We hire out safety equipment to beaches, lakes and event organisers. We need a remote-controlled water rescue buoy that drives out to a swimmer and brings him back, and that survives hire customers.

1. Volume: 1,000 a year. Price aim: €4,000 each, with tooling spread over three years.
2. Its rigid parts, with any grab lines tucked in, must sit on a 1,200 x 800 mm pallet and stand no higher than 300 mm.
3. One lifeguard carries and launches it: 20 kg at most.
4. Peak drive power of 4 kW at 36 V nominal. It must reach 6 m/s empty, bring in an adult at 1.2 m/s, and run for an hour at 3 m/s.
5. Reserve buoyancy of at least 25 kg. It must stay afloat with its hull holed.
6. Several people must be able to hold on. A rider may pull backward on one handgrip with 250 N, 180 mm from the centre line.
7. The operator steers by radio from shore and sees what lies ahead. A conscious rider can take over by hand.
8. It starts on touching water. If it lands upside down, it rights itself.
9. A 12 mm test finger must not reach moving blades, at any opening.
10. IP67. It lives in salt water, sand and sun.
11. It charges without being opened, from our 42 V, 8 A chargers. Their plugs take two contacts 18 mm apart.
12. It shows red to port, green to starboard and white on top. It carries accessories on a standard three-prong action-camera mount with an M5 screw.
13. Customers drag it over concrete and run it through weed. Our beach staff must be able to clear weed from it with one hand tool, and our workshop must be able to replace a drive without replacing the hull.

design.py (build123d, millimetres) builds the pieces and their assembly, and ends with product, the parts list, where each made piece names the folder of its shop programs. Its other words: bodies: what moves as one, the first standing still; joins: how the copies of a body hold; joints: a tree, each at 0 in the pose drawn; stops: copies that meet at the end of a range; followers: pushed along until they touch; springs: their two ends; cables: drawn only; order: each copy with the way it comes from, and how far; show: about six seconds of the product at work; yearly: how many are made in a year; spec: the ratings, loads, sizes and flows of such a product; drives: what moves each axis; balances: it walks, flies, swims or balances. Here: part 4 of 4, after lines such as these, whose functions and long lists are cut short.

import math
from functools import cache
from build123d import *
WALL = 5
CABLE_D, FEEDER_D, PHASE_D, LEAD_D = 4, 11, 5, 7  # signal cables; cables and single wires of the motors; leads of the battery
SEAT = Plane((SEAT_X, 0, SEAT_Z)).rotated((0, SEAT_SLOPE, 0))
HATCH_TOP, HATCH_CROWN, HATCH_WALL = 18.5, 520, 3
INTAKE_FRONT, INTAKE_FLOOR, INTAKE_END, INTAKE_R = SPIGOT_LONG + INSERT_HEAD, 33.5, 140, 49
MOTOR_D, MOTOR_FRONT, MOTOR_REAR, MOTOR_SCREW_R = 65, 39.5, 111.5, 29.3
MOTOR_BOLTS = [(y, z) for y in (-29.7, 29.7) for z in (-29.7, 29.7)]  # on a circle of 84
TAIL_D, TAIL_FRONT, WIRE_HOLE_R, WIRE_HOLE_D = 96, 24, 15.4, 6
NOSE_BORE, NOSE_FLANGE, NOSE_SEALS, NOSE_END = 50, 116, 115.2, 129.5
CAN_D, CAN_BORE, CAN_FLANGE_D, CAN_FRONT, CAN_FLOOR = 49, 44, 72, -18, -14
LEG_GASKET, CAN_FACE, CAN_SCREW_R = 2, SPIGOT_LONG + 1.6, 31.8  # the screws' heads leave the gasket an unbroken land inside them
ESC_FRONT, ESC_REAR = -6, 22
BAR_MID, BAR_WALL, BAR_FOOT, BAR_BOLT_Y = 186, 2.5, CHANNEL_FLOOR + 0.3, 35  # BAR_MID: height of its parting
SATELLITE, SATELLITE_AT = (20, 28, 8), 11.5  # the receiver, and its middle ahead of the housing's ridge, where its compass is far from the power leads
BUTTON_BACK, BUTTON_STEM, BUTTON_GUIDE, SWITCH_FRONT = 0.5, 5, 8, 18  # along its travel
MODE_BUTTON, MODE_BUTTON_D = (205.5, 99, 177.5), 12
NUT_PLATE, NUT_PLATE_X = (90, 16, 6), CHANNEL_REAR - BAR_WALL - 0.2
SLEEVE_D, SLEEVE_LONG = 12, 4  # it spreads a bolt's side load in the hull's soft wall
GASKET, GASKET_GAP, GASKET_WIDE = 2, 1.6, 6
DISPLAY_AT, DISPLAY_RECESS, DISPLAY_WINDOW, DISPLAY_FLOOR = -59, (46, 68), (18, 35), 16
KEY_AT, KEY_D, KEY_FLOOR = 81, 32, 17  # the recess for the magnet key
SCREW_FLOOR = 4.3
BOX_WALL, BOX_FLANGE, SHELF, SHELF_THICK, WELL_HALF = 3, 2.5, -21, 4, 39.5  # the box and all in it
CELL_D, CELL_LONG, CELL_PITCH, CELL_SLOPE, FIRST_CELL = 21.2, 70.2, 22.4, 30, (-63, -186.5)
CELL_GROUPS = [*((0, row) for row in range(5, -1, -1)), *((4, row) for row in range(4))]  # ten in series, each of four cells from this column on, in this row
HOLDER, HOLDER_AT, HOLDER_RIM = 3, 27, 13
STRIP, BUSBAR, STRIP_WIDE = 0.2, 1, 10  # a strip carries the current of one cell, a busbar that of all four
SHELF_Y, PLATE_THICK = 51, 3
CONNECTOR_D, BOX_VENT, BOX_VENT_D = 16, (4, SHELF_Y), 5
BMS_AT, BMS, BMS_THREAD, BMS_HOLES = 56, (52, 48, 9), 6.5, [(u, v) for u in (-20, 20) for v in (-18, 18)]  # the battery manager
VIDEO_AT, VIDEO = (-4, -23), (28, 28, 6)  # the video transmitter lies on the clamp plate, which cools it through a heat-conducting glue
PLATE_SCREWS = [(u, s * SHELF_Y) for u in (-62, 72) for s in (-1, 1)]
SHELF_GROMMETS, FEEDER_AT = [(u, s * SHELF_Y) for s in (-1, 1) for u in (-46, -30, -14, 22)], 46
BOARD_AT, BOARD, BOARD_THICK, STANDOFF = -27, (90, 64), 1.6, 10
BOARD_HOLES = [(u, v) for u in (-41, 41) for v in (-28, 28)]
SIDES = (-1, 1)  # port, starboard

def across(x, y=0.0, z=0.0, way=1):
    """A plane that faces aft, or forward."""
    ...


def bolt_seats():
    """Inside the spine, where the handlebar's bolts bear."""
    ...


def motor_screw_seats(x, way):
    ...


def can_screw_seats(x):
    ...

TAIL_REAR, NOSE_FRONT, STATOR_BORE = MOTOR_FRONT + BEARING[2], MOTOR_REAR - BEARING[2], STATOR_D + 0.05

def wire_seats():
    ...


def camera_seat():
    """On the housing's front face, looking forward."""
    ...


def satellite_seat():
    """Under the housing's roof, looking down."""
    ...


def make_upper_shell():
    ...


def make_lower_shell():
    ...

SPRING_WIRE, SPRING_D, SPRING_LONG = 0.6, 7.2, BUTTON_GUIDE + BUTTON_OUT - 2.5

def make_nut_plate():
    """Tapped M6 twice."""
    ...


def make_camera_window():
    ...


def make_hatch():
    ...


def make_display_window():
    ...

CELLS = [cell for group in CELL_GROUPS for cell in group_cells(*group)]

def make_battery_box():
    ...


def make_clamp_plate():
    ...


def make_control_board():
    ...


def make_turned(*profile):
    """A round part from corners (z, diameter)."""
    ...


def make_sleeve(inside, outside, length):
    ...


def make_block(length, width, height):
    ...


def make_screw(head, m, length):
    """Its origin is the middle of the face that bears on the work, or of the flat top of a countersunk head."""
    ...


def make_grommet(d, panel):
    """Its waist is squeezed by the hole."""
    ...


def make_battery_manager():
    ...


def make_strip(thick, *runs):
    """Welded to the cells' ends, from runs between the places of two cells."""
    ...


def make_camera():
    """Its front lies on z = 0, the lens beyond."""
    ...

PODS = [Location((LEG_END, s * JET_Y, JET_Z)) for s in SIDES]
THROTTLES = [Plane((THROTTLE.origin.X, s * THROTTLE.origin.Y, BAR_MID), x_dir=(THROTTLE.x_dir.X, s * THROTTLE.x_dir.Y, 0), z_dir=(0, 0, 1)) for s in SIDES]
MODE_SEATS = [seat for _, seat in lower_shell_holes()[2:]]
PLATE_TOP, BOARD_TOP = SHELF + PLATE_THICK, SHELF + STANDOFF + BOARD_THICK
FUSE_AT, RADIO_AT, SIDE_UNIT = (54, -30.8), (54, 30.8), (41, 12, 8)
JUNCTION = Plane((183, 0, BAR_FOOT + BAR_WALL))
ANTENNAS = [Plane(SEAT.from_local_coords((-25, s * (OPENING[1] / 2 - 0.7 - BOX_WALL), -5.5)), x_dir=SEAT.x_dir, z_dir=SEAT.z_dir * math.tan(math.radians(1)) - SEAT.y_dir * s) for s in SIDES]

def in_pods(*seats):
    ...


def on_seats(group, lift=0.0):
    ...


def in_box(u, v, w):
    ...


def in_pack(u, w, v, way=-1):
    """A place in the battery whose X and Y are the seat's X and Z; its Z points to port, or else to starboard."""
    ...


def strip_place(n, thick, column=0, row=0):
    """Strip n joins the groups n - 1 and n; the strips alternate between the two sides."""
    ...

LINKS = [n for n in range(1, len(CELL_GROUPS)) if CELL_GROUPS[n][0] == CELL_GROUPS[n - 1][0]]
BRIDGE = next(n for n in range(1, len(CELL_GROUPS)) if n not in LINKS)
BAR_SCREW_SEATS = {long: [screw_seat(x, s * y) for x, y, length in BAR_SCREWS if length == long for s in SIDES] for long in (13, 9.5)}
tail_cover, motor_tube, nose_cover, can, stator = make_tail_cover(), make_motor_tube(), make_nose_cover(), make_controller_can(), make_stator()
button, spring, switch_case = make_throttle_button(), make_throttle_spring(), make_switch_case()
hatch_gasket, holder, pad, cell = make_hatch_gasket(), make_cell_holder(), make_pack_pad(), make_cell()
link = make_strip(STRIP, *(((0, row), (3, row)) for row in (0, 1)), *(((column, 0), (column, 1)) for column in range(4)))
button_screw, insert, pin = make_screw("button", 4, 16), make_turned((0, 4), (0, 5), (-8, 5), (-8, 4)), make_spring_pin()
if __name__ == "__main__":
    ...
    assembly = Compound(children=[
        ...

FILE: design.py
        *[place * make_turned((0, PHASE_D), (0, WIRE_HOLE_D + 0.1), (INTAKE_FLOOR - TAIL_REAR, WIRE_HOLE_D + 0.1), (INTAKE_FLOOR - TAIL_REAR, PHASE_D)) for place in in_pods(*wire_seats())],  # Wire bush
        *[place * make_screw("cap", 3, 12) for place in in_pods(*motor_screw_seats(NOSE_FLANGE, 1))],  # Nose screw
        *[place * can for place in PODS],  # Controller can
        *[place * make_sleeve(0, CAN_BORE - 0.2, ESC_REAR - ESC_FRONT) for place in in_pods(across(ESC_FRONT))],  # Speed controller
        *[place * make_grommet(FEEDER_D, CAN_FLOOR - CAN_FRONT) for place in in_pods(across(CAN_FRONT, way=-1))],  # Can grommet
        *[place * make_screw("countersunk", 3, 12) for place in in_pods(*motor_screw_seats(INTAKE_FLOOR, -1))],  # Tail screw
        *[place * make_screw("countersunk", 3, 8) for place in in_pods(*can_screw_seats(CAN_FACE))],  # Can screw
        *[place * make_screw("cap", 5, 25) for place in in_pods(*(across(MOTOR_FRONT, *spot) for spot in MOTOR_BOLTS))],  # Motor bolt

        Location() * make_lower_shell(),  # Lower bar shell-1
        Location() * make_upper_shell(),  # Upper bar shell-1
        *[seat.location * make_screw("pan", 2.9, 13) for seat in BAR_SCREW_SEATS[13]],  # Saddle screw
        *[seat.location * make_screw("pan", 2.9, 9.5) for seat in BAR_SCREW_SEATS[9.5]],  # Grip screw
        across(NUT_PLATE_X - NUT_PLATE[2], 0, BAR_MID).location * make_nut_plate(),  # Nut plate-1
        *[seat.offset(-WALL).location * make_sleeve(6.4, SLEEVE_D - 0.1, SLEEVE_LONG) for seat in bolt_seats()],  # Bolt sleeve
        *[seat.location * make_sleeve(6.4, 18, 1.6) for seat in bolt_seats()],  # Sealing washer
        *[seat.offset(1.6).location * make_screw("cap", 6, 16) for seat in bolt_seats()],  # Bar bolt
        *[seat.location * button for seat in THROTTLES],  # Throttle button
        *[seat.location * across(BUTTON_GUIDE - SPRING_LONG).location * spring for seat in THROTTLES],  # Throttle spring
        *[seat.location * switch_case for seat in THROTTLES],  # Throttle switch
        *[seat.location * across(SWITCH_FRONT - 4).location * make_sleeve(0, 3.4, 6) for seat in THROTTLES],  # Switch plunger
        *[seat.location * make_turned((-10, 0), (-10, MODE_BUTTON_D - 0.1), (0, MODE_BUTTON_D - 0.1), (0, 15), (2, 15), (2, 12), (4, 11), (5.5, 7), (6, 0)) for seat in MODE_SEATS],  # Mode button
        camera_seat().offset(-2).location * make_camera_window(),  # Camera window-1
        camera_seat().offset(-BAR_WALL).location * make_camera(),  # Camera-1
        satellite_seat().location * make_block(*SATELLITE),  # Satellite receiver-1
        JUNCTION.location * make_block(14, 24, 8),  # Junction block-1

        *[SEAT.offset(w).location * hatch_gasket for w in (0, GASKET_GAP + BOX_FLANGE)],  # Hatch gasket
        SEAT.location * make_battery_box(),  # Battery box-1
        *[in_box(u, v, SHELF) * insert for u, v in PLATE_SCREWS],  # Box insert
        *[in_box(u, v, SHELF) * make_grommet(CABLE_D, SHELF_THICK) for u, v in SHELF_GROMMETS],  # Box grommet
        *[in_box(FEEDER_AT, s * SHELF_Y, SHELF) * make_turned((-20, 0), (-20, 14), (-18, CONNECTOR_D - 0.2), (0, CONNECTOR_D - 0.2), (0, 18), (2, 18), (2, 0)) for s in SIDES],  # Motor connector
        in_box(*BOX_VENT, SHELF) * make_sleeve(0, 12, 0.3),  # Box vent-1
        *[in_pack(u, w, 0, 1 if n // 4 % 2 == 0 else -1) * cell for n, (u, w) in enumerate(CELLS)],  # Cell
        *[in_pack(0, 0, s * HOLDER_AT + HOLDER / 2) * holder for s in SIDES],  # Cell holder
        *[strip_place(n, STRIP, *min(CELL_GROUPS[n - 1:n + 1])) * link for n in LINKS],  # Link strip
        strip_place(BRIDGE, BUSBAR) * make_strip(BUSBAR, ((0, 0), (7, 0))),  # Bridge strip-1
        strip_place(0, BUSBAR) * make_strip(BUSBAR, ((0, 5), (3, 5)), ((3, 5), (4, 4))),  # Minus strip-1
        strip_place(len(CELL_GROUPS), BUSBAR) * make_strip(BUSBAR, ((4, 3), (7, 3)), ((5, 3), (5, 4))),  # Plus strip-1
        *[in_pack(0, 0, s * (CELL_LONG / 2 + STRIP + 2) + 2) * pad for s in SIDES],  # Pack pad
        in_box(0, 0, SHELF) * make_clamp_plate(),  # Clamp plate-1
        *[in_box(u, v, PLATE_TOP) * make_screw("cap", 4, 10) for u, v in PLATE_SCREWS],  # Plate screw
        *[in_box(BOARD_AT + u, v, SHELF) * make_sleeve(3, 4.2, STANDOFF) for u, v in BOARD_HOLES],  # Standoff
        in_box(BOARD_AT, 0, SHELF + STANDOFF) * make_control_board(),  # Control board-1
        *[in_box(BOARD_AT + u, v, BOARD_TOP) * make_screw("button", 3, 8) for u, v in BOARD_HOLES],  # Board screw
        in_box(BMS_AT, 0, PLATE_TOP) * make_battery_manager(),  # Battery manager-1
        *[in_box(BMS_AT + u, v, SHELF) * Rot(180, 0, 0) * make_screw("button", 3, 8) for u, v in BMS_HOLES],  # Manager screw
        in_box(*FUSE_AT, PLATE_TOP) * make_block(*SIDE_UNIT),  # Main fuse-1
        in_box(*RADIO_AT, PLATE_TOP) * make_block(*SIDE_UNIT),  # Radio receiver-1
        in_box(*VIDEO_AT, PLATE_TOP) * make_block(*VIDEO),  # Video transmitter-1
        *[seat.location * make_block(45, 9, 0.6) for seat in ANTENNAS],  # Antenna
        SEAT.location * make_hatch(),  # Hatch-1
        in_box(DISPLAY_AT, 0, DISPLAY_FLOOR - 1.5) * make_display_window(),  # Display window-1
        in_box(DISPLAY_AT + 2, 0, DISPLAY_FLOOR - HATCH_WALL - 4) * make_block(30, 38, 4),  # Display-1
        in_box(KEY_AT - 2, 0, KEY_FLOOR - HATCH_WALL - 4) * make_block(6, 18, 4),  # Reed switch-1
        *[place * button_screw for place in on_seats("hatch", SCREW_FLOOR)],  # Hatch screw
    ])
